Hello,

We are a small orthopaedic laboratory and need a passive prosthetic hand for adults who wear a forearm prosthesis. It has no motors and doesn't need to grip; it steadies things and pushes them. Our first wearers are waiting, so we want to go from a scan to a fitted hand without long preparation. We expect about 30 hands a year, each one different.

The shape comes from a mirrored scan of the sound hand, relaxed, with the thumb opposed. The first is a right hand, about 85 mm across the knuckles, with a flat oval wrist of about 52 by 41 mm. The back must follow the scan; the palm side may be up to 6 mm fuller.

Wearers complain of hands that feel heavy or badly balanced. I start a fitting at about 115 g and then need to change weight and balance myself, along and across the hand, with simple hand tools. Please give me at least 20 g of adjustment in steps of 2.5 g or less, and never more than 150 g in all. A cosmetic glove goes over the hand, so nothing on the back may stand out by more than 0.5 mm.

Our forearm ends in a flat face. From it an aluminium sleeve, 16 h9 with a 3 mm wall, reaches 30 mm into the hand. We can machine the sleeve at the fitting. Round it the shell has a recess, 28.5 mm across for the first 7 mm and 25 mm across down to 10 mm. The hand must turn to any angle on the sleeve and then lock.

Everyday pushes are about 20 N. A wearer may also lean on the hand: with it palm down on a table, each fingertip must take 100 N from below, and the thumb tip 100 N from below or from the side. It should survive a 1 m fall onto a hard floor. It is worn outdoors in all weathers and gets washed, so water must not collect inside.

Regards

The designer's answer:

**What the brief turns into**

The worst wrist load comes from the middle fingertip. It lies 161.5 mm ahead of the wrist face and 64.5 mm below the forearm axis, so the lever is √(161.5² + 64.5²) = 174 mm. At 100 N that is 17 N·m of bending. A sideways push on the thumb, 51 mm below the axis, twists the wrist with about 5 N·m. A finger's root is about 80 mm, measured level, from its tip, so it carries about 8 N·m.

Mass rules out a solid hand. The first 62 mm of the palm average about 66 by 40 mm and are oval, which is about 130 cm³, or 130 g in nylon, before any finger is added.

**Choices that shape the hand**

| Question | Option | Result |
|---|---|---|
| Body | Silicone cast over a skeleton | A new mould for every wearer, 30 times a year |
| | Printed soft elastomer | At about 50 MPa against nylon's 1700, a tip that gives 7 mm in nylon would give some 240 mm: it folds |
| | **Hollow PA12 print, digits included** | No mould; stiff, but not yet strong enough to lean on; hard to the touch |
| Trim | One weight sliding along the hand | Shifts balance lengthwise only |
| | Threaded slugs in the skin | 1 mm of skin holds less than one turn of a 1.5 mm pitch |
| | **Steel balls in many seats** | Small steps, placed where they are wanted |
| Wrist | Set screws threaded in nylon | 1 kN on about 50 mm² of thread is 20 MPa for good, and nylon creeps |
| | **Metal bush in the nylon** | Metal carries the preload |

**A shell that can be emptied**

The hand is one closed skin, set at 1 mm on the palm and 1.1 mm on the digits. It thickens to 2 mm at the webs, edges and finger roots, and to 3 mm where the thumb leaves the palm. A plain oval tube of 19.5 by 23 mm with a 1.1 mm wall has a section modulus of about 350 mm³, so 8 N·m gives 23 MPa. Slots and webs raise that locally; I estimate just under 40 MPa, against 48 for PA12.

Honeycomb walls 1 mm thick, on a 12 mm pitch, prop the heel over the first 46 mm. The cells run along the forearm and open at the wrist, because powder in a blind cell could never leave. A bulkhead at 60 mm has three 18 mm windows for the same reason. Each digit's hollow ends in a 4 mm drain, in the thumb's tip and in the pads of the fingers. The thumb's drain lies in line with a cell, so a 3 mm rod passes straight from wrist to tip.

**Fourteen seats for steel**

An 8 mm steel ball weighs 2.07 g and a 6.5 mm ball 1.11 g. Ten large seats lie on knuckles and fingers and four small ones near the wrist, for 25 g in all. The hand leaves with six large balls, about half the range, so the fitter can go either way.

Nylon can't stretch over a ball: a plain 7.6 mm hole would need 5 % strain to pass 8 mm. The mouth is therefore 8.2 mm and only lets the ball through. Four claws on the pocket floor hold it. Their tips must move 0.37 mm over a height of 8.6 mm. They taper from 3.8 mm at the root to 2.4 mm beside the dimple for the ball, 3.1 mm on average, so they bend evenly, at about 3.1 × 0.37 / 8.6² = 1.6 % strain. Claws of 2.25 mm on average would let a large ball go at about 11 mJ, and a 1 m fall gives it 20 mJ. These are (3.1 / 2.25)³ = 2.6 times as stiff, and hold it up to about 29 mJ. I estimate 31 N to press a ball in and 24 N to lever it out.

A 2 mm slot runs through each mouth, and the pocket under it is as long, so a pick gets between the claws and under the ball. A 2 mm post under the ball stops a knock from wedging it down. Each pocket is walled off from the core, so a seat doesn't let water into the core.

The seats need depth. Index, middle and ring finger are therefore up to about 5, 3 and 4 mm fuller on the palm side.

**Locking to the forearm**

The bush is bored 16 H7, 30.5 mm deep and blind. Two M5 cone-point screws enter from the palm side, 5.5 and 18.5 mm from its mouth. The fitter turns the hand, marks the sleeve and gives it two 90° dimples.

- **Preload:** 1.5 N·m / (0.3 × 5 mm) = 1 kN a screw.
- **Bending:** the sleeve stays seated up to 1 kN × (5.5 + 18.5) mm = 24 N·m, against 17 needed.
- **Twist:** 2 × 1 kN × 7 mm = 14 N·m, against 5.
- **Bush in nylon:** 6 × 17,400 / (19 × 32²) = 5.4 MPa on the glue.

A keel on the bush carries the threads and lines them up with the holes in the hand. The spigot closes the wrist round the sleeve and centres the shell on a 28 mm collar.

**Pieces and how they are made**

| Piece | Count | Material | Process | What it asks of the shape |
|---|---|---|---|---|
| Hand | 1 | PA12 | Powder sintering, on its edge | Ways out for powder; finger curl lies in the layers |
| Wrist spigot | 1 | PA12 | Powder sintering, upright | Separate, so the whole wrist stays open for cleaning |
| Thumb and finger plugs | 5 | PA12 | Powder sintering, upright | One shape for all drains |
| Wrist bush | 1 | Aluminium 6061-T6, anodised | Milled from bar | Lock holes tapped before boring, so no burr stays in the bore |
| Lock screw, ISO 4027 M5 × 10, with patch | 2 | Stainless steel | Bought | – |
| Ballast ball, 8 mm | 6 | Stainless steel | Bought | 6.5 mm balls fit the wrist row |

There are no cables or hoses.

Packed with every hand are four more 8 mm balls and four of 6.5 mm, and for the forearm a 16 × 1.5 mm rubber O-ring, a 10 mm rubber stopper and a small tube of neutral-cure silicone.

**Putting it together, and later changes**

1. Rod and blow out the core, brush the pockets, and weigh the hand to prove that the powder is gone.
2. Glue in the bush against its shoulder, then the spigot's plate in its 2 mm rebate, lined up with the bush by a dummy forearm, then the five plugs.
3. Run in the lock screws and press in the balls.
4. At the fitting, press the stopper flush into the sleeve's open end and slip the O-ring over the sleeve before marking it. Once the hand is locked, fill the screw holes with silicone, which a pick takes out again.

Balls and screws stay serviceable. The core is shut for good.

**Check against the brief**

- **30 a year, each unique:** met for tooling, as there is no mould; missed for short preparation, as each scan still needs its own sections and seats drawn. A script that takes both from the scan has still to be written.
- **Shape:** met for the added flesh, which lies on the palm side only and is at most about 5 mm (limit 6); not shown for the back, as the script holds no scan. The drawn skin has still to be laid over the scan and measured, at the knuckles and the wrist too.
- **Starting mass 115 g:** met by setting as drawn; the hand is 109 g empty, so three of its six balls give 115 g, and all six 121 g. It must be weighed again with the thicker skin and the drains below: at 115 g empty, the fitter could only add weight.
- **Adjustment:** met with the eight spare balls in the box; 25 g, in steps of 2.07 g or less, along and across the hand. The six in the hand would give only 12 g.
- **150 g limit:** met; 134 g with every seat full, or 140 g if the thicker skin and the drains add 6 g.
- **Changing balls with simple tools:** to be tested; at about 31 N to press a ball in and 24 N to lever it out, a thumb and a pick should do. At the knuckles and near the wrist, the corners of the claws' roots stand only 0.2 to 0.3 mm off the pocket's wall; powder may fuse there and make these claws stiffer.
- **0.5 mm on the back:** to be measured on the first print; crowns are drawn between 0.3 mm proud and 0.5 mm sunk, and print scatter can use up the 0.2 mm that is left.
- **Sleeve, shell, any angle:** met; the sleeve ends 3 mm short of the bore's floor, and the collar has 0.25 mm all round. This needs the dummy forearm at gluing, as the glue gaps of 0.3 mm could otherwise set the collar off centre by more than that.
- **20 N pushes:** to be tested; a fifth of the lean's stress is about 8 MPa in the fingers and 9 MPa in the thumb's cleft.
- **100 N on fingertips:** missed for now; just under 40 MPa, as estimated above, is over the 32 MPa that I allow for a lean.
- **100 N on the thumb:** missed for now, and the first to be tested; tension in its cleft may reach about 47 MPa, which leaves almost no margin. If a digit snaps, the leaning wearer falls, so 100 N may give at most 48 / 1.5 = 32 MPa. How far the skin in this cleft and round the fingers' slots and webs must thicken inward for that, without touching the claws, has still to be worked out. Only 6 g is free below 115 g for this and the pockets' drains together.
- **1 m fall:** to be tested, and at risk. A fingertip landing end-on may keep a set: the hand brings 0.121 kg × 9.81 m/s² × 1 m = 1.2 J, and the skin that a finger needs for that must be worked out along with the thickening for the lean. A large ball then carries 20 mJ and needs about 29 mJ to escape, so it should stay in even without the glove.
- **Water:** missed in the seats, which hold water until they are dried; to be tested for the core, which relies on seven glued joints, and for the seals at the wrist. Each pocket needs a drain out through the skin, walled off from the core and clear of the most stressed skin; where these can run has still to be worked out. The lock screws' holes and the bush's blind bore would fill too, so silicone closes the holes, the stopper closes the sleeve, and the O-ring closes the gap round it: the spigot ends 10 − 9 = 1 mm short of the recess's floor, which squeezes the 1.5 mm ring into the spigot's lead-in and onto the sleeve.
- **All weathers:** to be tested; the balls are 420 stainless steel, which can rust in spots if left wet, as they are in seats without drains. If they do, they must change to 316 stainless, at about 2.14 g for a large ball.

I accept three more weaknesses. The little finger is at its limit under 100 N from the side, which the brief doesn't ask for. Corners that the cell walls would seal off are printed solid, which adds a little weight. The hand feels hard under its glove.

The model below doesn't have the thicker skin or the pockets' drains yet. I won't release it before both are drawn, and a print with them has held 100 N on each fingertip and both ways on the thumb; the script doesn't hold it up.

design.py (build123d, millimetres) builds the pieces and their assembly, and ends with product, the parts list, where each made piece names the folder of its shop programs. Its other words: bodies: what moves as one, the first standing still; joins: how the copies of a body hold; joints: a tree, each at 0 in the pose drawn; holds_by: the pair that keeps a setting, or hand, or load; flexible: thin and springy; order: each copy with the way it comes from, and how far; show: about six seconds of the product at work; comes_out: pulls right out; yearly: how many are made in a year; spec: the ratings, loads, sizes and flows of such a product; tolerances: datums, sizes and fits that matter, by piece.

FILE: design.py
"""Passive prosthetic hand: a printed right inner hand, trimmed in weight by steel balls under its skin."""

import functools
import math
from collections import defaultdict, namedtuple

from build123d import *


# The hand's own axes: origin in the middle of the wrist face, x along the forearm, y toward the thumb, z out of the back.

# Palm sections: x, y of the little-finger edge and of the thumb edge, z of those two edges, arch, thickness, fullness (2 is an ellipse)
PALM = [
    (0, -26, 27, 2.5, -2.5, 0, 41.5, 1.8),    # wrist face
    (14, -27.5, 29, 0.5, -1, 0, 42.5, 2),
    (30, -30, 33, -4.5, -2.5, 2, 43, 2.1),    # heel of the hand
    (46, -35, 39, -8.5, -4, 7.5, 38, 2.2),
    (62, -36.5, 47.5, -12, -3, 11, 32, 2.4),  # hollow of the palm
]
PALM_COLUMNS = (0.95, 0.82, 0.66, 0.48, 0.29, 0.1)  # lines of the skin along the palm, as shares of its half width

# Digit sections: x, y, z of the centre line, width, thickness
INDEX = [
    (83, 38, -1, 20.5, 27),        # knuckle
    (95.5, 37.5, -5.5, 19.5, 23),  # web
    (107.5, 39, -10, 19.5, 20.5),  # first segment
    (119, 38.5, -14.5, 19, 18.5),
    (128, 38, -18.5, 20, 20.5),    # middle joint
    (133, 36.5, -23.5, 19, 20),
    (140, 35, -34, 16.5, 16.5),    # second segment
    (148.5, 33, -43.5, 16, 15),    # end joint
    (154, 28, -55.5, 14, 12.5),    # pad
    (160.5, 26.5, -63, 11.5, 9),
    (167, 27, -68.5),              # tip
]
MIDDLE = [
    (84, 16.5, 5.5, 23, 29.5),
    (98.5, 16, 0, 22.5, 23.5),
    (112, 16.5, -4.5, 22.5, 20.5),
    (122.5, 15.5, -9.5, 23, 18.5),
    (131.5, 13.5, -12, 23, 22),
    (137.5, 13.5, -18.5, 22, 21),
    (146, 12, -31, 19, 17.5),
    (155.5, 9.5, -43.5, 18.5, 16.5),
    (159, 7, -55.5, 16.5, 13.5),
    (161.5, 5.5, -64.5, 13, 10),
    (166, 4.5, -70),
]
RING = [
    (78, -7.5, 3, 21, 27.5),
    (92, -8, -2, 20, 23),
    (108, -8.5, -7, 20.5, 20),
    (117, -9.5, -11, 20.5, 18),
    (123, -9, -13, 20.5, 21),
    (127.5, -10, -19.5, 19.5, 20),
    (135, -10, -31, 17.5, 16.5),
    (142.5, -12, -41.5, 17, 15),
    (146, -12.5, -52.5, 14.5, 12),
    (149, -11.5, -60, 10.5, 8),
    (155, -10, -64.5),
]
LITTLE = [
    (73.5, -27, -11.5, 19, 23),
    (86, -29, -16.5, 17.5, 19.5),
    (98, -30.5, -21.5, 16, 17),
    (105, -31.5, -25, 14, 16),
    (110, -32, -28, 14, 16),
    (115, -32, -32, 13.5, 15.5),
    (120, -32.5, -38.5, 13.5, 13.5),
    (125.5, -32, -46, 13.5, 13),
    (129.5, -30.5, -53, 12.5, 11),
    (133, -31.5, -59.5, 9.5, 8),
    (137, -32.5, -63.5),
]
FINGERS = (INDEX, MIDDLE, RING, LITTLE)
FINGER_ROLL = (20, 4, -8, -30)  # each finger's back leans this far toward the thumb
DIGIT_FULLNESS = 2.2
# Flesh on the palm side of each section, which deepens a finger under its seats, and each finger's share of it
FLESH = (0, 1.5, 4, 5, 2.5, 2.5, 3.5, 3, 1, 0)
FLESH_SHARE = (1, 0.6, 0.8, 0)

# Webs between the fingers: x, y, z and width at the back, at the edge and on the palm side
WEBS = [
    [(98, 29, 3, 6.5), (100.5, 29, -7.5, 2), (98, 28.5, -15, 5)],
    [(96, 2.5, 2, 8), (105, 2.5, -7, 3), (102.5, 2.5, -15, 5)],
    [(87.5, -19.5, -6, 7), (94.5, -19.5, -14, 2), (91, -20, -21, 4)],
]
VALLEY_FILL = (0.1, 0.3, 0.1)  # how far the valleys between the knuckles are filled

# The thumb lies opposed, under the index finger
THUMB = [
    (32, 17, -8),                  # root, inside the palm
    (43, 22.5, -22.5, 30, 28),     # ball of the thumb
    (60, 27.5, -30.5, 23, 23),     # knuckle
    (73, 31, -36, 20.5, 21),
    (83, 32, -41.5, 18, 17),       # first segment
    (93, 32.5, -47, 20, 18),       # joint
    (104, 32, -50, 18, 15),        # pad
    (112.5, 31.5, -51, 15, 11.5),
    (118, 32, -51, 9.5, 7),
    (120.5, 32.5, -51),            # tip
]
THUMB_ROLL = 70
THENAR_PASSES, THENAR_PULL = 3, 0.4  # blend from the ball of the thumb into the palm
CLEFT = 11  # how far the cleft of the thumb runs back into the palm


# Skin and honeycomb core. The skin is closed all round, and each digit is a tube, to carry a lean from any side; for 100 N the skin must still thicken.
# Ahead of the cells the hand is hollow; a bulkhead props it, with windows for the powder
SKIN = 1
DIGIT_SKIN = 1.1  # from the knuckles and the ball of the thumb on
WEB_SKIN = 2  # at the webs, along both edges, under the knuckles, and on the back of each finger's root
THICK_BACK = (3, 1, 1, 1)  # over so many sections from the web; on the slim index finger, past its first seat
ROOT_SKIN = 3  # where the thumb leaves the palm
# Only cells that open at the wrist are kept; where the hand flares, the outer ones widen to the skin
CELL_PITCH, CELL_WALL, CELL_ROWS, CELL_COLUMNS = 12, 1, 7, 9
CELL_CENTRE = (3, -6)
CELLS_END = 46
BULKHEAD_X, BULKHEAD_Z, BULKHEAD_SLANT, BULKHEAD_ROLL = 60, -21, 6, 6
WINDOW_D, WINDOWS = 18, ((-17, -3), (5, 3), (27, 3))
REACH = 60  # past the skin, which trims each wall
SOLID_TIP = 8  # about the tip of each digit
DRAIN_D = 4  # at the end of each digit's hollow, for the powder

# The thumb's drain lies in line with its cell, so that a rod passes straight from the wrist out of the tip; a finger's lies in its pad.
# Glued plugs then shut the core
THUMB_CELL, THUMB_DRAIN = (0, 13, -11.5), (120.5, 32.5, -52.5)  # the ends of that line
PLUG_SEAT_D, PLUG_HEAD, PLUG_LENGTH, PLUG_DOME, PLUG_CHAMFER = 6, 3, 6, 4, 0.4
PLUG_WALL = 1.2  # of the boss round a seat in a pad

# Ballast seats: a round mouth in a slot, over a closed pocket. A nylon skin can't stretch, so the mouth just passes the ball, and four sprung claws,
# printed on the floor of the pocket, snap over its shoulder right under the skin. It goes in with about 31 N and comes out with about 24 N
# Ball; gap between the claws, along the slot; thickness of a claw at its root, and its width
SeatSize = namedtuple("SeatSize", "ball throat claw width")
LARGE = SeatSize(8, 7, 3.8, 3)
SMALL = SeatSize(6.5, 5.5, 3.4, 3)  # the smaller ball of the wrist row
BALL_FIT = 0.2
SLOT_WIDTH = 2
SLOT_WRIST, SLOT_KNUCKLE, SLOT_FIRST, SLOT_SECOND = 20, 23, 26, 28
MOUTH_BLEND = 1.5
BALL_LIFT = 25
ABOVE = 50  # a height clear of the back of the hand, from which the mouths are placed

# Pocket and claws. The pocket runs the length of the slot, so that a pick gets between the claws and under the ball from either end
CLAW_PRELOAD = 0.1  # each claw's dimple is drawn so far into the ball
CLAW_LAND, CLAW_LIP, CLAW_SLOPE = 0.2, 0.8, 45  # height and size of the tip over the dimple; from there it falls away under the skin
CLAW_NECK, CLAW_BLEND = 2.4, 2  # a claw tapers from its blended root to this thickness behind the dimple, so that it bends evenly, and holds the ball in a 1 m fall
CLAW_ROOM = 1.3  # beside the claws
CLAW_BASE = 1.4
FLOOR_ROOM, POCKET_END, POCKET_FLOOR = 3, 0.5, 1
POST_D = 2  # the ball sits on a post, so that a knock can't wedge it down between the claws
PALM_POCKET, FINGER_POCKET = 1.1, 7  # side walls; in a finger they reach the skin, and carry the bending past the mouth
KNUCKLE_END = 4.5  # end walls at the knuckles: they hold the ends of the slot together when a finger is pushed sideways
# Place of the mouth; depth of the ball's centre under it, more where the skin falls away steeply
Seat = namedtuple("Seat", "x y heading slot size wall depth")
SEATS = {
    "index wrist": Seat(43, 31.5, 24, SLOT_WRIST, SMALL, PALM_POCKET, 3.3),
    "middle wrist": Seat(43, 12.5, 10, SLOT_WRIST, SMALL, PALM_POCKET, 3.2),
    "ring wrist": Seat(42.5, -9, 2, SLOT_WRIST, SMALL, PALM_POCKET, 3.2),
    "little wrist": Seat(40.5, -30.5, -13, SLOT_WRIST, SMALL, PALM_POCKET, 3.4),
    "index knuckle": Seat(83, 43.5, 6, SLOT_KNUCKLE, LARGE, PALM_POCKET, 4.1),
    "middle knuckle": Seat(85, 17, 1, SLOT_KNUCKLE, LARGE, PALM_POCKET, 4.4),
    "ring knuckle": Seat(79.5, -6, -1, SLOT_KNUCKLE, LARGE, PALM_POCKET, 4.2),
    "little knuckle": Seat(74, -32, -3, SLOT_KNUCKLE, LARGE, PALM_POCKET, 4.4),
    "index first": Seat(115.5, 40.5, -2, SLOT_FIRST, LARGE, FINGER_POCKET, 4.5),
    "middle first": Seat(119, 16.5, -4, SLOT_FIRST, LARGE, FINGER_POCKET, 3.9),
    "ring first": Seat(113, -9.5, -3, SLOT_FIRST, LARGE, FINGER_POCKET, 4.2),
    "index second": Seat(144.5, 37.5, -13, SLOT_SECOND, LARGE, FINGER_POCKET, 3.7),
    "middle second": Seat(151, 12, -12, SLOT_SECOND, LARGE, FINGER_POCKET, 3.7),
    "ring second": Seat(141.5, -10.5, -5, SLOT_SECOND, LARGE, FINGER_POCKET, 3.7),
}
LOADED = ("ring knuckle", "middle first", "ring first", "index second", "middle second", "ring second")

COLLAR_D, COLLAR_LENGTH = 28, 5
NOSE_D, SPIGOT_LENGTH = 24, 9
SLEEVE_ROOM = 0.6
PLATE = 2
RIM, LEDGE, LEDGE_LENGTH = 1.2, 1.2, 2
GLUE_GAP = 0.3
LEAD_IN = 0.6

# Wrist bush: aluminium, bored 16 H7 for the 16 h9 sleeve of the forearm tube. Its keel clocks it and carries the threads; its bore is blind
SLEEVE_D = 16
BUSH_X = PLATE + 0.5
BUSH_D, TAIL_D, BUSH_LENGTH, BUSH_FLOOR = 19, 18, 32, 1.5
KEEL_DROP, KEEL_RADIUS, KEEL_LENGTH = 11, 4.5, 24
BUSH_CHAMFER = 0.4
SOCKET_WALL = 1.2

# Wrist lock: two cone-point set screws ISO 4027 M5, reached from the palm side. At the fitting the sleeve is turned to suit
# and given two 90 degree dimples. The points seat in them and press the sleeve against the bore. Drawn as tightened, to 1.5 N m
LOCK_PLACES = (5.5, 18.5)  # from the mouth of the bush
LOCK_D, LOCK_LENGTH, LOCK_PITCH = 5, 10, 0.8
LOCK_POINT_D, LOCK_BITE = 1.25, 1.6
LOCK_POINT = (LOCK_D - LOCK_POINT_D) / 2
LOCK_KEY, LOCK_KEY_DEPTH = 2.5, 3
LOCK_CLEARANCE_D = 6
LOCK_TOP = SLEEVE_D / 2 - LOCK_BITE + LOCK_LENGTH  # from the forearm axis

LEAN = 100  # newtons on any one fingertip or the thumb's tip, as the brief asks: the hand steadies or pushes light things, but its wearer may lean on it

REST_HEIGHT, REST_YAW, REST_PITCH, REST_ROLL = 19.2, -6.9, -18.9, 7.4
REST = Pos(0, 0, REST_HEIGHT) * Rot(Z=REST_YAW) * Rot(Y=REST_PITCH) * Rot(X=REST_ROLL)

FROM_BASE = (Align.CENTER, Align.CENTER, Align.MIN)
BUSH_PLACE = Pos(X=BUSH_X)
LOCK_PLANES = [Plane((x, 0, 0), x_dir=(1, 0, 0), z_dir=(0, 0, -1)) for x in LOCK_PLACES]  # on the bush


def mix(a, b, share):
    return a + (b - a) * share


def mean(points):
    return sum(points[1:], points[0]) / len(points)


def palm_section(x, y0, y1, z0, z1, arch, thickness, fullness):
    """A ring across the palm, from the thumb edge over the back and home along the palm side."""
    across = [1, *PALM_COLUMNS, *(-u for u in reversed(PALM_COLUMNS))]
    ring = []
    for side in (1, -1):
        for u in (side * u for u in across):
            share, rise = (1 + u) / 2, (1 - abs(u) ** fullness) ** (1 / fullness)
            ring.append(Vector(x, mix(y0, y1, share), mix(z0, z1, share) + arch * (1 - u * u) + side * rise * thickness / 2))
    return ring


def digit_sections(rows, roll, count, share=0):
    """A ring of count points at each row of a digit that has a width, square to the centre line, and deepened by its share of the flesh."""
    centres = [Vector(row[:3]) for row in rows]
    ways = [(b - a).normalized() for a, b in zip(centres, centres[1:])]
    side = Vector(0, 1, 0).rotate(Axis.X, -roll)
    step = math.tau / count
    grow = 1.5 / (2 + math.cos(step))  # the skin runs inside its ring of points
    oval = [[grow * math.copysign(abs(v) ** (2 / DIGIT_FULLNESS), v) for v in (math.cos(k * step), math.sin(k * step))] for k in range(count)]
    rings = []
    for row, centre, before, after, flesh in zip(rows, centres, ways[:1] + ways, ways, FLESH):
        if len(row) > 3:
            up = (before + after).cross(side).normalized()
            across = up.cross(before + after).normalized()
            pad = (before + after).cross(Vector(0, 1, 0)).normalized() * (2 * share * flesh)
            rings.append([centre + across * (u * row[3]) + up * (v * row[4]) + pad * min(v, 0) for u, v in oval])
    return rings


def finger_sections():
    """The rings of the four fingers, drawn together at the knuckles and at the webs."""
    fingers = [digit_sections(rows, roll, 8, share) for rows, roll, share in zip(FINGERS, FINGER_ROLL, FLESH_SHARE)]
    for first, second, fill, web in zip(fingers, fingers[1:], VALLEY_FILL, WEBS):
        a, b = first[0], second[0]
        a[3], b[1] = mix(a[3], mix(a[2], b[2], 1 / 3), fill), mix(b[1], mix(b[2], a[2], 1 / 3), fill)
        a[5], b[7] = mix(a[6], b[6], 1 / 3), mix(b[6], a[6], 1 / 3)
        for (x, y, z, width), i, k in zip(web, (3, 4, 5), (1, 0, 7)):
            first[1][i], second[1][k] = Vector(x, y + width / 2, z), Vector(x, y - width / 2, z)
    return fingers


def round_fingers(rings):
    """One ring of the palm round the rings of the four fingers."""
    return [rings[0][0], *(p for r in rings for p in r[1:4]), rings[-1][4], *(p for r in reversed(rings) for p in r[5:])]


@functools.cache
def control_net():
    """The points of all sections, the quads that join them from the wrist to the five tips, the points of the digits, those of the webs, edges and knuckles, and those of the thumb's root."""
    points, quads = [], []

    def ring(section):
        points.extend(section)
        return list(range(len(points) - len(section), len(points)))

    def bridge(rings):
        quads.extend((a[k - 1], a[k], b[k], b[k - 1]) for a, b in zip(rings, rings[1:]) for k in range(len(a)))

    def digit(rings, tip):
        bridge(rings)
        last, (apex,) = rings[-1], ring([Vector(tip)])
        quads.extend((last[k - 2], last[k - 1], last[k], apex) for k in range(0, len(last), 2))

    # Palm, webs and fingers
    fingers = finger_sections()
    roots = [ring(sections[1]) for sections in fingers]
    palm = [*(ring(palm_section(*row)) for row in PALM), ring(round_fingers([sections[0] for sections in fingers])), round_fingers(roots)]
    bridge(palm)
    webs = [quad for a, b in zip(roots, roots[1:]) for quad in ((a[3], b[1], b[0], a[4]), (a[4], b[0], b[7], a[5]))]
    quads.extend(webs)
    edges = [row[k] for row in palm[-3:] for k in (-1, 0, len(row) // 2 - 1, len(row) // 2, len(row) // 2 + 1)]
    knuckles = palm[-2][len(palm[-2]) // 2:]
    for root, sections, rows, count in zip(roots, fingers, FINGERS, THICK_BACK):
        rings = [root, *map(ring, sections[2:])]
        digit(rings, rows[-1])
        knuckles += [v for row in rings[:count] for v in row[:5]]

    # The thumb grows from a window in the palm side, three sections long and five lines wide
    window = {palm[row][-line] for row in (2, 3) for line in range(1, 5)}
    quads[:] = [quad for quad in quads if not window & set(quad)]
    rim = [(1, 3), (1, 2), (1, 1), (1, 0), (2, 0), (3, 0), *((4, line) for line in range(6)), (3, 5), (2, 5), (1, 5), (1, 4)]
    thumb = [[palm[row][-line] for row, line in rim], *map(ring, digit_sections(THUMB, THUMB_ROLL, len(rim)))]
    digit(thumb, THUMB[-1])
    for v in thumb[0][7:12]:
        points[v] -= Vector(CLEFT, 0, 0)
    thenar = thumb[0][5:] + thumb[0][:2] + thumb[1][5:-2]
    for _ in range(THENAR_PASSES):
        pulls = [mean([points[quad[quad.index(v) - 1]] for quad in quads if v in quad]) for v in thenar]
        for v, pull in zip(thenar, pulls):
            points[v] = mix(points[v], pull, THENAR_PULL)
    thumb_web = thumb[1][6:9]
    thumb_root = {*thumb[0][7:15], *thumb[1][4:15], *thumb[2][6:10], *(row[-6] for row in palm[2:5])}.difference(thumb_web)
    return points, quads, set(range(len(points))).difference(*palm[:len(PALM)]), set().union(*webs, thumb_web, edges, knuckles), thumb_root


@functools.cache
def hand_form(wall=0, digit_wall=0, web_wall=0, root_wall=0):
    """The branching loft over the control net, one bicubic face a quad, closed by the wrist face. With walls: the room under the skin."""
    net, quads, in_digits, in_webs, in_root = control_net()
    around = defaultdict(list)
    for quad in quads:
        for v in quad:
            around[v].append(quad)
    wrist = {v for v in around if len(around[v]) == 2}
    points = {}
    for v in around:
        out = mean([(net[c] - net[a]).cross(net[d] - net[b]).normalized() for a, b, c, d in around[v]])
        out = Vector(0, out.Y, out.Z) if v in wrist else out
        thick = max(wall, digit_wall if v in in_digits else 0, web_wall if v in in_webs else 0, root_wall if v in in_root else 0)
        points[v] = net[v] - out * (thick / out.dot(out))

    @functools.cache
    def inner(v, quad):
        k, n = quad.index(v), 4 if v in wrist else len(around[v])
        return (points[v] * n + (points[quad[k - 1]] + points[quad[k - 3]]) * 2 + points[quad[k - 2]]) / (n + 5)

    def edge(v, w):
        return mix(points[v], points[w], 1 / 3) if {v, w} <= wrist else mean([inner(v, quad) for quad in around[v] if w in quad])

    def corner(v):
        if v in wrist:
            return mean([edge(v, w) for quad in around[v] for w in wrist & set(quad) - {v}])
        return mean([inner(v, quad) for quad in around[v]])

    faces, rim = [], []
    for quad in quads:
        a, b, c, d = quad
        poles = [[corner(a), edge(a, d), edge(d, a), corner(d)],
                 [edge(a, b), inner(a, quad), inner(d, quad), edge(d, c)],
                 [edge(b, a), inner(b, quad), inner(c, quad), edge(c, d)],
                 [corner(b), edge(b, c), edge(c, b), corner(c)]]
        faces.append(Face.make_bezier_surface(poles))
        if a in wrist:
            rim.append(Edge.make_bezier(*(row[0] for row in poles)))
    return Solid(Shell([*faces, Face(Wire(rim))]))


def skin_at(axis):
    """Where an axis first meets the skin, and the way out there."""
    hits = [hit for hit in hand_form().find_intersection_points(axis) if (hit[0] - axis.position).dot(axis.direction) > 0]
    return min(hits, key=lambda hit: (hit[0] - axis.position).length)


@functools.cache
def seat_plane(seat):
    """At the ball's centre: z square to the skin, out through the mouth, x along the slot."""
    point, normal = skin_at(Axis((seat.x, seat.y, ABOVE), (0, 0, -1)))
    along = Vector(0, 1, 0).rotate(Axis.Z, seat.heading).cross(normal)
    return Plane(point - normal * seat.depth, x_dir=along, z_dir=normal)


def wrist_outline(wall):
    """The wrist face, drawn in by a wall."""
    return hand_form(wall).faces().filter_by(Plane.YZ)[0]


def seat_opening(seat):
    """Mouth and slot, through the skin into the pocket."""
    radius = (seat.size.ball + BALL_FIT) / 2
    with BuildPart() as opening:
        with BuildSketch() as mouth:
            Circle(radius)
            Rectangle(seat.slot, SLOT_WIDTH)
            fillet(mouth.vertices().sort_by_distance((0, 0, 0))[:4], MOUTH_BLEND)
        extrude(amount=seat.size.ball, both=True)
        split(bisect_by=Plane.XY.offset(-seat.size.ball / 2))
    return opening.part


@functools.cache
def claws(size):
    """Four tapered claws on a base under the floor, two each side of the slot, each with a dimple for the ball; between them, the post."""
    radius, front, side, floor = size.ball / 2, size.throat / 2, SLOT_WIDTH / 2, size.ball / 2 + FLOOR_ROOM
    top = math.sqrt(radius ** 2 - side ** 2 - (front + CLAW_PRELOAD) ** 2) + CLAW_LAND
    back, flank, base = front + size.claw, side + size.width, -floor - CLAW_BASE
    fall = (size.width - CLAW_LIP) * math.tan(math.radians(CLAW_SLOPE))
    with BuildPart() as clip:
        with BuildSketch(Plane.XZ) as profile:
            Polygon((0, base), (back + CLAW_BLEND, base), (back + CLAW_BLEND, -floor), (back, -floor), (front + CLAW_NECK, 0),
                    (front + CLAW_LIP, top), (front, top), (front, -floor), (0, -floor), align=None)
            fillet(profile.vertices().group_by(Axis.Y)[1].sort_by(Axis.X)[1:3], CLAW_BLEND)
        extrude(amount=size.ball, both=True)
        with BuildSketch(Plane.YZ):
            Polygon((0, base), (flank, base), (flank, top - fall), (side + CLAW_LIP, top), (side, top), (side, -floor), (0, -floor), align=None)
        extrude(amount=2 * size.ball, mode=Mode.INTERSECT)
        with Locations((-CLAW_PRELOAD, 0)):
            Sphere(radius, mode=Mode.SUBTRACT)
        mirror(about=Plane.XZ)
        mirror(about=Plane.YZ)
        with BuildSketch(Plane.XY.offset(-floor)):
            Circle(POST_D / 2)
        extrude(amount=FLOOR_ROOM)
    return clip.part


def pocket_wall(seat):
    """An oval tub under mouth and slot, which the skin roofs and trims."""
    size = seat.size
    length, width, floor = seat.slot / 2 + POCKET_END, SLOT_WIDTH / 2 + size.width + CLAW_ROOM, size.ball / 2 + FLOOR_ROOM
    with BuildPart() as tub:
        with BuildSketch(Plane.XY.offset(-floor - POCKET_FLOOR)):
            Ellipse(length + (KNUCKLE_END if seat.slot == SLOT_KNUCKLE else PALM_POCKET), width + seat.wall)
        extrude(amount=floor + POCKET_FLOOR + size.ball)
        with BuildSketch(Plane.XY.offset(-floor)):
            Ellipse(length, width)
        extrude(amount=floor + size.ball, mode=Mode.SUBTRACT)
    return tub.part


def keel_tangent():
    """The angle under the level at which the keel's flanks leave the round of the bush."""
    return math.degrees(math.asin((BUSH_D / 2 - KEEL_RADIUS) / KEEL_DROP))


def bush_outside(gap, keel_length, length):
    """A round, drawn out toward the palm to a keel that ends at a shoulder; with gap, what lies round it."""
    tangent = keel_tangent()
    with BuildPart() as outside:
        with BuildSketch(Plane.YZ):
            with BuildLine():
                back = CenterArc((0, 0), BUSH_D / 2 + gap, -tangent, 180 + 2 * tangent)
                keel = CenterArc((0, -KEEL_DROP), KEEL_RADIUS + gap, 180 + tangent, 180 - 2 * tangent)
                Line(back @ 1, keel @ 0)
                Line(keel @ 1, back @ 0)
            make_face()
        extrude(amount=keel_length)
        with BuildSketch(Plane.YZ.offset(keel_length)):
            Circle(TAIL_D / 2 + gap)
        extrude(amount=length - keel_length)
    return outside.part


def socket(wall=0):
    """The socket of the bush, open at both ends; with wall, its outside."""
    return bush_outside(GLUE_GAP + wall, BUSH_X + KEEL_LENGTH + wall, BUSH_X + BUSH_LENGTH)


def cell_outline(centre, centres):
    """A cell reaches halfway to each of the others: a hexagon, or at the rim, a cell that runs out to the skin."""
    with BuildSketch() as cell:
        Rectangle(2 * REACH, 2 * REACH)
        for other in centres:
            if other != centre:
                split(bisect_by=Plane((centre + other) / 2, z_dir=centre - other).offset(CELL_WALL / 2))
    return cell.sketch


def honeycomb():
    """The walls of the cells, which run along the forearm and are open at both ends; in them, the socket, and under it a spine for the lock screws, which runs on to the bulkhead."""
    # The middle of each cell lies within the rim of the wrist, and clear of the keel
    grid = [place.position + Vector(CELL_CENTRE) for place in HexLocations(CELL_PITCH / 2, CELL_COLUMNS, CELL_ROWS).local_locations]
    wrist = Plane.YZ.to_local_coords(wrist_outline(RIM))
    centres = [centre for centre in grid if wrist.is_inside(centre) and (centre - Vector(0, -KEEL_DROP)).length > KEEL_RADIUS]
    with BuildPart() as walls:
        with BuildSketch(Plane.YZ):
            Rectangle(2 * REACH, 2 * REACH)
            add([cell_outline(centre, centres) for centre in centres], mode=Mode.SUBTRACT)
        extrude(amount=CELLS_END)
        with BuildSketch(Plane.YZ), Locations((0, -TAIL_D / 2)):
            Rectangle(LOCK_CLEARANCE_D + 2 * SOCKET_WALL, REACH / 2, align=(Align.CENTER, Align.MAX))
        extrude(amount=BULKHEAD_X + SKIN)
        add(socket(SOCKET_WALL))
    return walls.part


def bulkhead():
    """A wall across the hand behind the knuckles, above the thumb."""
    with BuildPart() as wall:
        with Locations(Pos(BULKHEAD_X, 0, BULKHEAD_Z) * Rot(Z=-BULKHEAD_SLANT) * Rot(X=BULKHEAD_ROLL)):
            Box(SKIN, 2 * REACH, REACH, align=FROM_BASE)
        with BuildSketch(Plane.YZ), Locations(*WINDOWS):
            Circle(WINDOW_D / 2)
        extrude(amount=2 * BULKHEAD_X, mode=Mode.SUBTRACT)
    return wall.part


def drain_plane(finger):
    """On the skin of a finger's pad, z out through the palm side."""
    before, pad, after = (Vector(row[:3]) for row in finger[-4:-1])
    point, normal = skin_at(Axis(pad, Vector(0, 1, 0).cross(after - before)))
    return Plane(point, z_dir=normal)


def plug_plane():
    """On the skin at the tip of the thumb, z out along its drain."""
    out = Vector(THUMB_DRAIN) - Vector(THUMB_CELL)
    return Plane(skin_at(Axis(THUMB_DRAIN, -out))[0], z_dir=out)


def core_rooms():
    """The rooms under the skin: the core, open at the wrist inside the ledge for the plate, and the fourteen pockets."""
    with BuildPart() as core:
        add(hand_form(SKIN, DIGIT_SKIN, WEB_SKIN, ROOT_SKIN))
        split(bisect_by=Plane.YZ.offset(PLATE + LEDGE_LENGTH))
        extrude(wrist_outline(RIM + LEDGE), amount=PLATE + LEDGE_LENGTH, dir=(1, 0, 0))
        with Locations([rows[-1] for rows in (*FINGERS, THUMB)]):
            Sphere(SOLID_TIP, mode=Mode.SUBTRACT)
        with Locations([drain_plane(finger) for finger in FINGERS]):
            Cylinder(PLUG_SEAT_D / 2 + PLUG_WALL, 2 * (PLUG_HEAD + PLUG_WALL), mode=Mode.SUBTRACT)
        add(bulkhead(), mode=Mode.SUBTRACT)
        add([seat_plane(seat).location * pocket_wall(seat) for seat in SEATS.values()], mode=Mode.SUBTRACT)
    rooms = core.solids().sort_by(SortBy.VOLUME, reverse=True)
    with BuildPart() as cells:
        add(rooms[0])
        add(honeycomb(), mode=Mode.SUBTRACT)
    return [cells.solids().sort_by(SortBy.VOLUME)[-1], *rooms[1:1 + len(SEATS)]]  # what the walls shut in altogether stays solid


def make_hand():
    with BuildPart() as hand:
        add(hand_form())
        # Rebate for the plate, socket for the bush, and the ways in for the lock screws
        extrude(wrist_outline(RIM), amount=PLATE, dir=(1, 0, 0), mode=Mode.SUBTRACT)
        add(socket(), mode=Mode.SUBTRACT)
        chamfer(hand.faces().filter_by(Plane.YZ).sort_by(Axis.X)[1].inner_wires()[0].edges(), BUSH_CHAMFER)
        with Locations([BUSH_PLACE * plane.location for plane in LOCK_PLANES]):
            Cylinder(LOCK_CLEARANCE_D / 2, REACH / 2, align=FROM_BASE, mode=Mode.SUBTRACT)
        # Ballast seats and core
        add([seat_plane(seat).location * seat_opening(seat) for seat in SEATS.values()], mode=Mode.SUBTRACT)
        add(core_rooms(), mode=Mode.SUBTRACT)
        add([seat_plane(seat).location * claws(seat.size) for seat in SEATS.values()])
        # Drains, and the seats of their plugs
        for plane, depth in (*((drain_plane(finger), PLUG_LENGTH) for finger in FINGERS), (plug_plane(), 1.5 * SOLID_TIP)):
            with Locations(plane):
                Cylinder(DRAIN_D / 2, 2 * depth, mode=Mode.SUBTRACT)
                Cylinder(PLUG_SEAT_D / 2, 2 * PLUG_HEAD, mode=Mode.SUBTRACT)
    return hand.part


def make_thumb_plug():
    """A domed head, which stops on the shoulder of its seat, and a pilot in the drain. The fingers take the same plug."""
    with BuildPart() as plug:
        with Locations((0, 0, -PLUG_HEAD)):
            Cylinder(PLUG_SEAT_D / 2 - GLUE_GAP, PLUG_HEAD, align=FROM_BASE)
        with Locations((0, 0, -PLUG_DOME)):
            Sphere(PLUG_DOME, mode=Mode.INTERSECT)
        with BuildSketch(Plane.XY.offset(-PLUG_HEAD)):
            Circle(DRAIN_D / 2 - GLUE_GAP)
        extrude(amount=PLUG_HEAD - PLUG_LENGTH)
        chamfer(plug.faces().sort_by(Axis.Z)[0].edges(), PLUG_CHAMFER)
    return plug.part


def make_wrist_spigot():
    """A piece of its own, so that the powder can leave the hand by the whole wrist"""
    with BuildPart() as spigot:
        extrude(wrist_outline(RIM + GLUE_GAP), amount=PLATE, dir=(1, 0, 0))
        with BuildSketch():
            step = (COLLAR_D - NOSE_D) / 2
            Polygon((0, 0), (0, COLLAR_D / 2), (-COLLAR_LENGTH, COLLAR_D / 2), (-COLLAR_LENGTH - step, NOSE_D / 2), (-SPIGOT_LENGTH, NOSE_D / 2), (-SPIGOT_LENGTH, 0), align=None)
        revolve(axis=Axis.X)
        with Locations(Plane.YZ.offset(-SPIGOT_LENGTH)):
            Cylinder(SLEEVE_D / 2 + SLEEVE_ROOM, SPIGOT_LENGTH + PLATE, align=FROM_BASE, mode=Mode.SUBTRACT)
        chamfer(spigot.faces().filter_by(Plane.YZ).sort_by(Axis.X)[0].inner_wires()[0].edges(), LEAD_IN)
    return spigot.part


def make_wrist_bush():
    with BuildPart() as bush:
        add(bush_outside(0, KEEL_LENGTH, BUSH_LENGTH))
        with Locations(Plane.YZ):
            Cylinder(SLEEVE_D / 2, BUSH_LENGTH - BUSH_FLOOR, align=FROM_BASE, mode=Mode.SUBTRACT)
        ends = bush.faces().filter_by(Plane.YZ).sort_by(Axis.X)
        chamfer([*ends[0].inner_wires()[0].edges(), *ends[-1].edges()], BUSH_CHAMFER)
        with Locations(LOCK_PLANES):
            Cylinder(LOCK_D / 2, KEEL_DROP + KEEL_RADIUS, align=FROM_BASE, mode=Mode.SUBTRACT)
    return bush.part


def make_ballast_ball():
    with BuildPart() as ball:
        Sphere(LARGE.ball / 2)
    return ball.part


def make_lock_screw():
    with BuildPart() as screw:
        with BuildSketch():
            Circle(LOCK_D / 2)
        extrude(amount=-LOCK_LENGTH)
        chamfer(screw.edges().sort_by(Axis.Z)[0], LOCK_POINT)
        with BuildSketch():
            RegularPolygon(LOCK_KEY / 2, 6, major_radius=False)
        extrude(amount=-LOCK_KEY_DEPTH, mode=Mode.SUBTRACT)
    return screw.part


def lying(plane):
    """A plane of the hand, as the hand lies."""
    return Plane(REST * plane.location)


def way(plane):
    return list(lying(plane).z_dir)


if __name__ == "__main__":
    screw, ball, plug = make_lock_screw(), make_ballast_ball(), make_thumb_plug()
    assembly = Compound(children=[
        REST * make_hand(),  # Hand-1
        REST * BUSH_PLACE * make_wrist_bush(),  # Wrist bush-1
        REST * make_wrist_spigot(),  # Wrist spigot-1
        REST * plug_plane().location * plug,  # Thumb plug-1
        *[REST * drain_plane(finger).location * plug for finger in FINGERS],  # Finger plug
        *[REST * BUSH_PLACE * plane.offset(LOCK_TOP).location * screw for plane in LOCK_PLANES],  # Lock screw
        *[REST * seat_plane(SEATS[name]).location * ball for name in LOADED],  # Ballast ball
    ])

BALLS = {name: f"Ballast ball-{k}" for k, name in enumerate(LOADED, 1)}
PLUGS = {f"Finger plug-{k}": finger for k, finger in enumerate(FINGERS, 1)}
WHITE = "#f1eee6 plastic"

product = {
    "name": "Passive prosthetic hand",
    "yearly": 30,
    "pieces": {
        "Hand": {"folder": "hand", "material": "PA12", "finish": WHITE, "flexible": True},
        "Wrist bush": {"folder": "wrist_bush", "material": "aluminium 6061-T6", "finish": "anodised aluminium"},
        "Wrist spigot": {"folder": "wrist_spigot", "material": "PA12", "finish": WHITE},
        "Thumb plug": {"folder": "thumb_plug", "material": "PA12", "finish": WHITE},
        "Finger plug": {"folder": "thumb_plug", "material": "PA12", "finish": WHITE},
        "Lock screw": {"bought": f"cone-point set screw ISO 4027 M{LOCK_D} x {LOCK_LENGTH} with thread lock patch", "material": "stainless steel 304", "finish": "stainless steel",
                       "threads": [{"male": True, "d": LOCK_D, "pitch": LOCK_PITCH, "from": [0, 0, 0], "to": [0, 0, LOCK_POINT - LOCK_LENGTH]}]},
        "Ballast ball": {"bought": f"BALL {LARGE.ball}", "material": "stainless steel 420", "finish": "stainless steel"},
    },
    "bodies": {"hand": ["Hand-1"], **{f"{name} ball": [copy] for name, copy in BALLS.items()}},
    # No hinge and no drive: the digits are one with the palm, and give only by the spring of their skin.
    # To set weight and balance, a ball is pressed in between its claws, or levered out with a pick through the slot
    "joints": [{"name": f"{name} ballast", "type": "slide", "on": "hand", "moves": f"{name} ball", "at": list(lying(seat_plane(SEATS[name])).origin),
                "axis": way(seat_plane(SEATS[name])), "range": [0, BALL_LIFT], "comes_out": True, "holds_by": [copy, "Hand-1"]} for name, copy in BALLS.items()],
    "joins": [
        *([copy, "Hand-1", "glue"] for copy in ("Wrist bush-1", "Wrist spigot-1", "Thumb plug-1", *PLUGS)),  # epoxy
        *([copy, "Hand-1", "snap"] for copy in BALLS.values()),
    ],
    "order": [
        {"put": ["Hand-1"]},
        {"put": ["Wrist bush-1"], "from": way(-Plane.YZ), "travel": 50},
        {"put": ["Wrist spigot-1"], "from": way(-Plane.YZ), "travel": 20},
        {"put": ["Thumb plug-1"], "from": way(plug_plane()), "travel": 10},
        *({"put": [copy], "from": way(drain_plane(finger)), "travel": 10} for copy, finger in PLUGS.items()),
        {"put": ["Lock screw-1", "Lock screw-2"], "from": way(LOCK_PLANES[0]), "travel": 20},
        *({"put": [copy], "from": way(seat_plane(SEATS[name])), "travel": BALL_LIFT} for name, copy in BALLS.items()),
    ],
    "show": [{"move": {f"{name} ballast": BALL_LIFT for name in LOADED}, "seconds": 1.5}, *({"move": {f"{name} ballast": 0}, "seconds": 0.75} for name in LOADED)],
    "tolerances": {"Wrist bush": {"general": "ISO 2768-mK", "features": [{"at": [KEEL_LENGTH, 0, SLEEVE_D / 2], "size": "H7"}]}},
    "spec": {
        "grams": 115,
        "use": "handheld, outdoor",  # it is worn on a forearm, under a glove, in any weather
        "drop_mm": 1000,
        "loads": [
            *({"on": "Hand-1", "newtons": LEAN, "way": [0, 0, 1], "at": list((REST * Pos(finger[-2][:3])).position)} for finger in FINGERS),
            *({"on": "Hand-1", "newtons": LEAN, "way": push, "at": list((REST * Pos(THUMB[-3][:3])).position)} for push in ([0, 0, 1], [0, 1, 0])),
        ],
    },
}
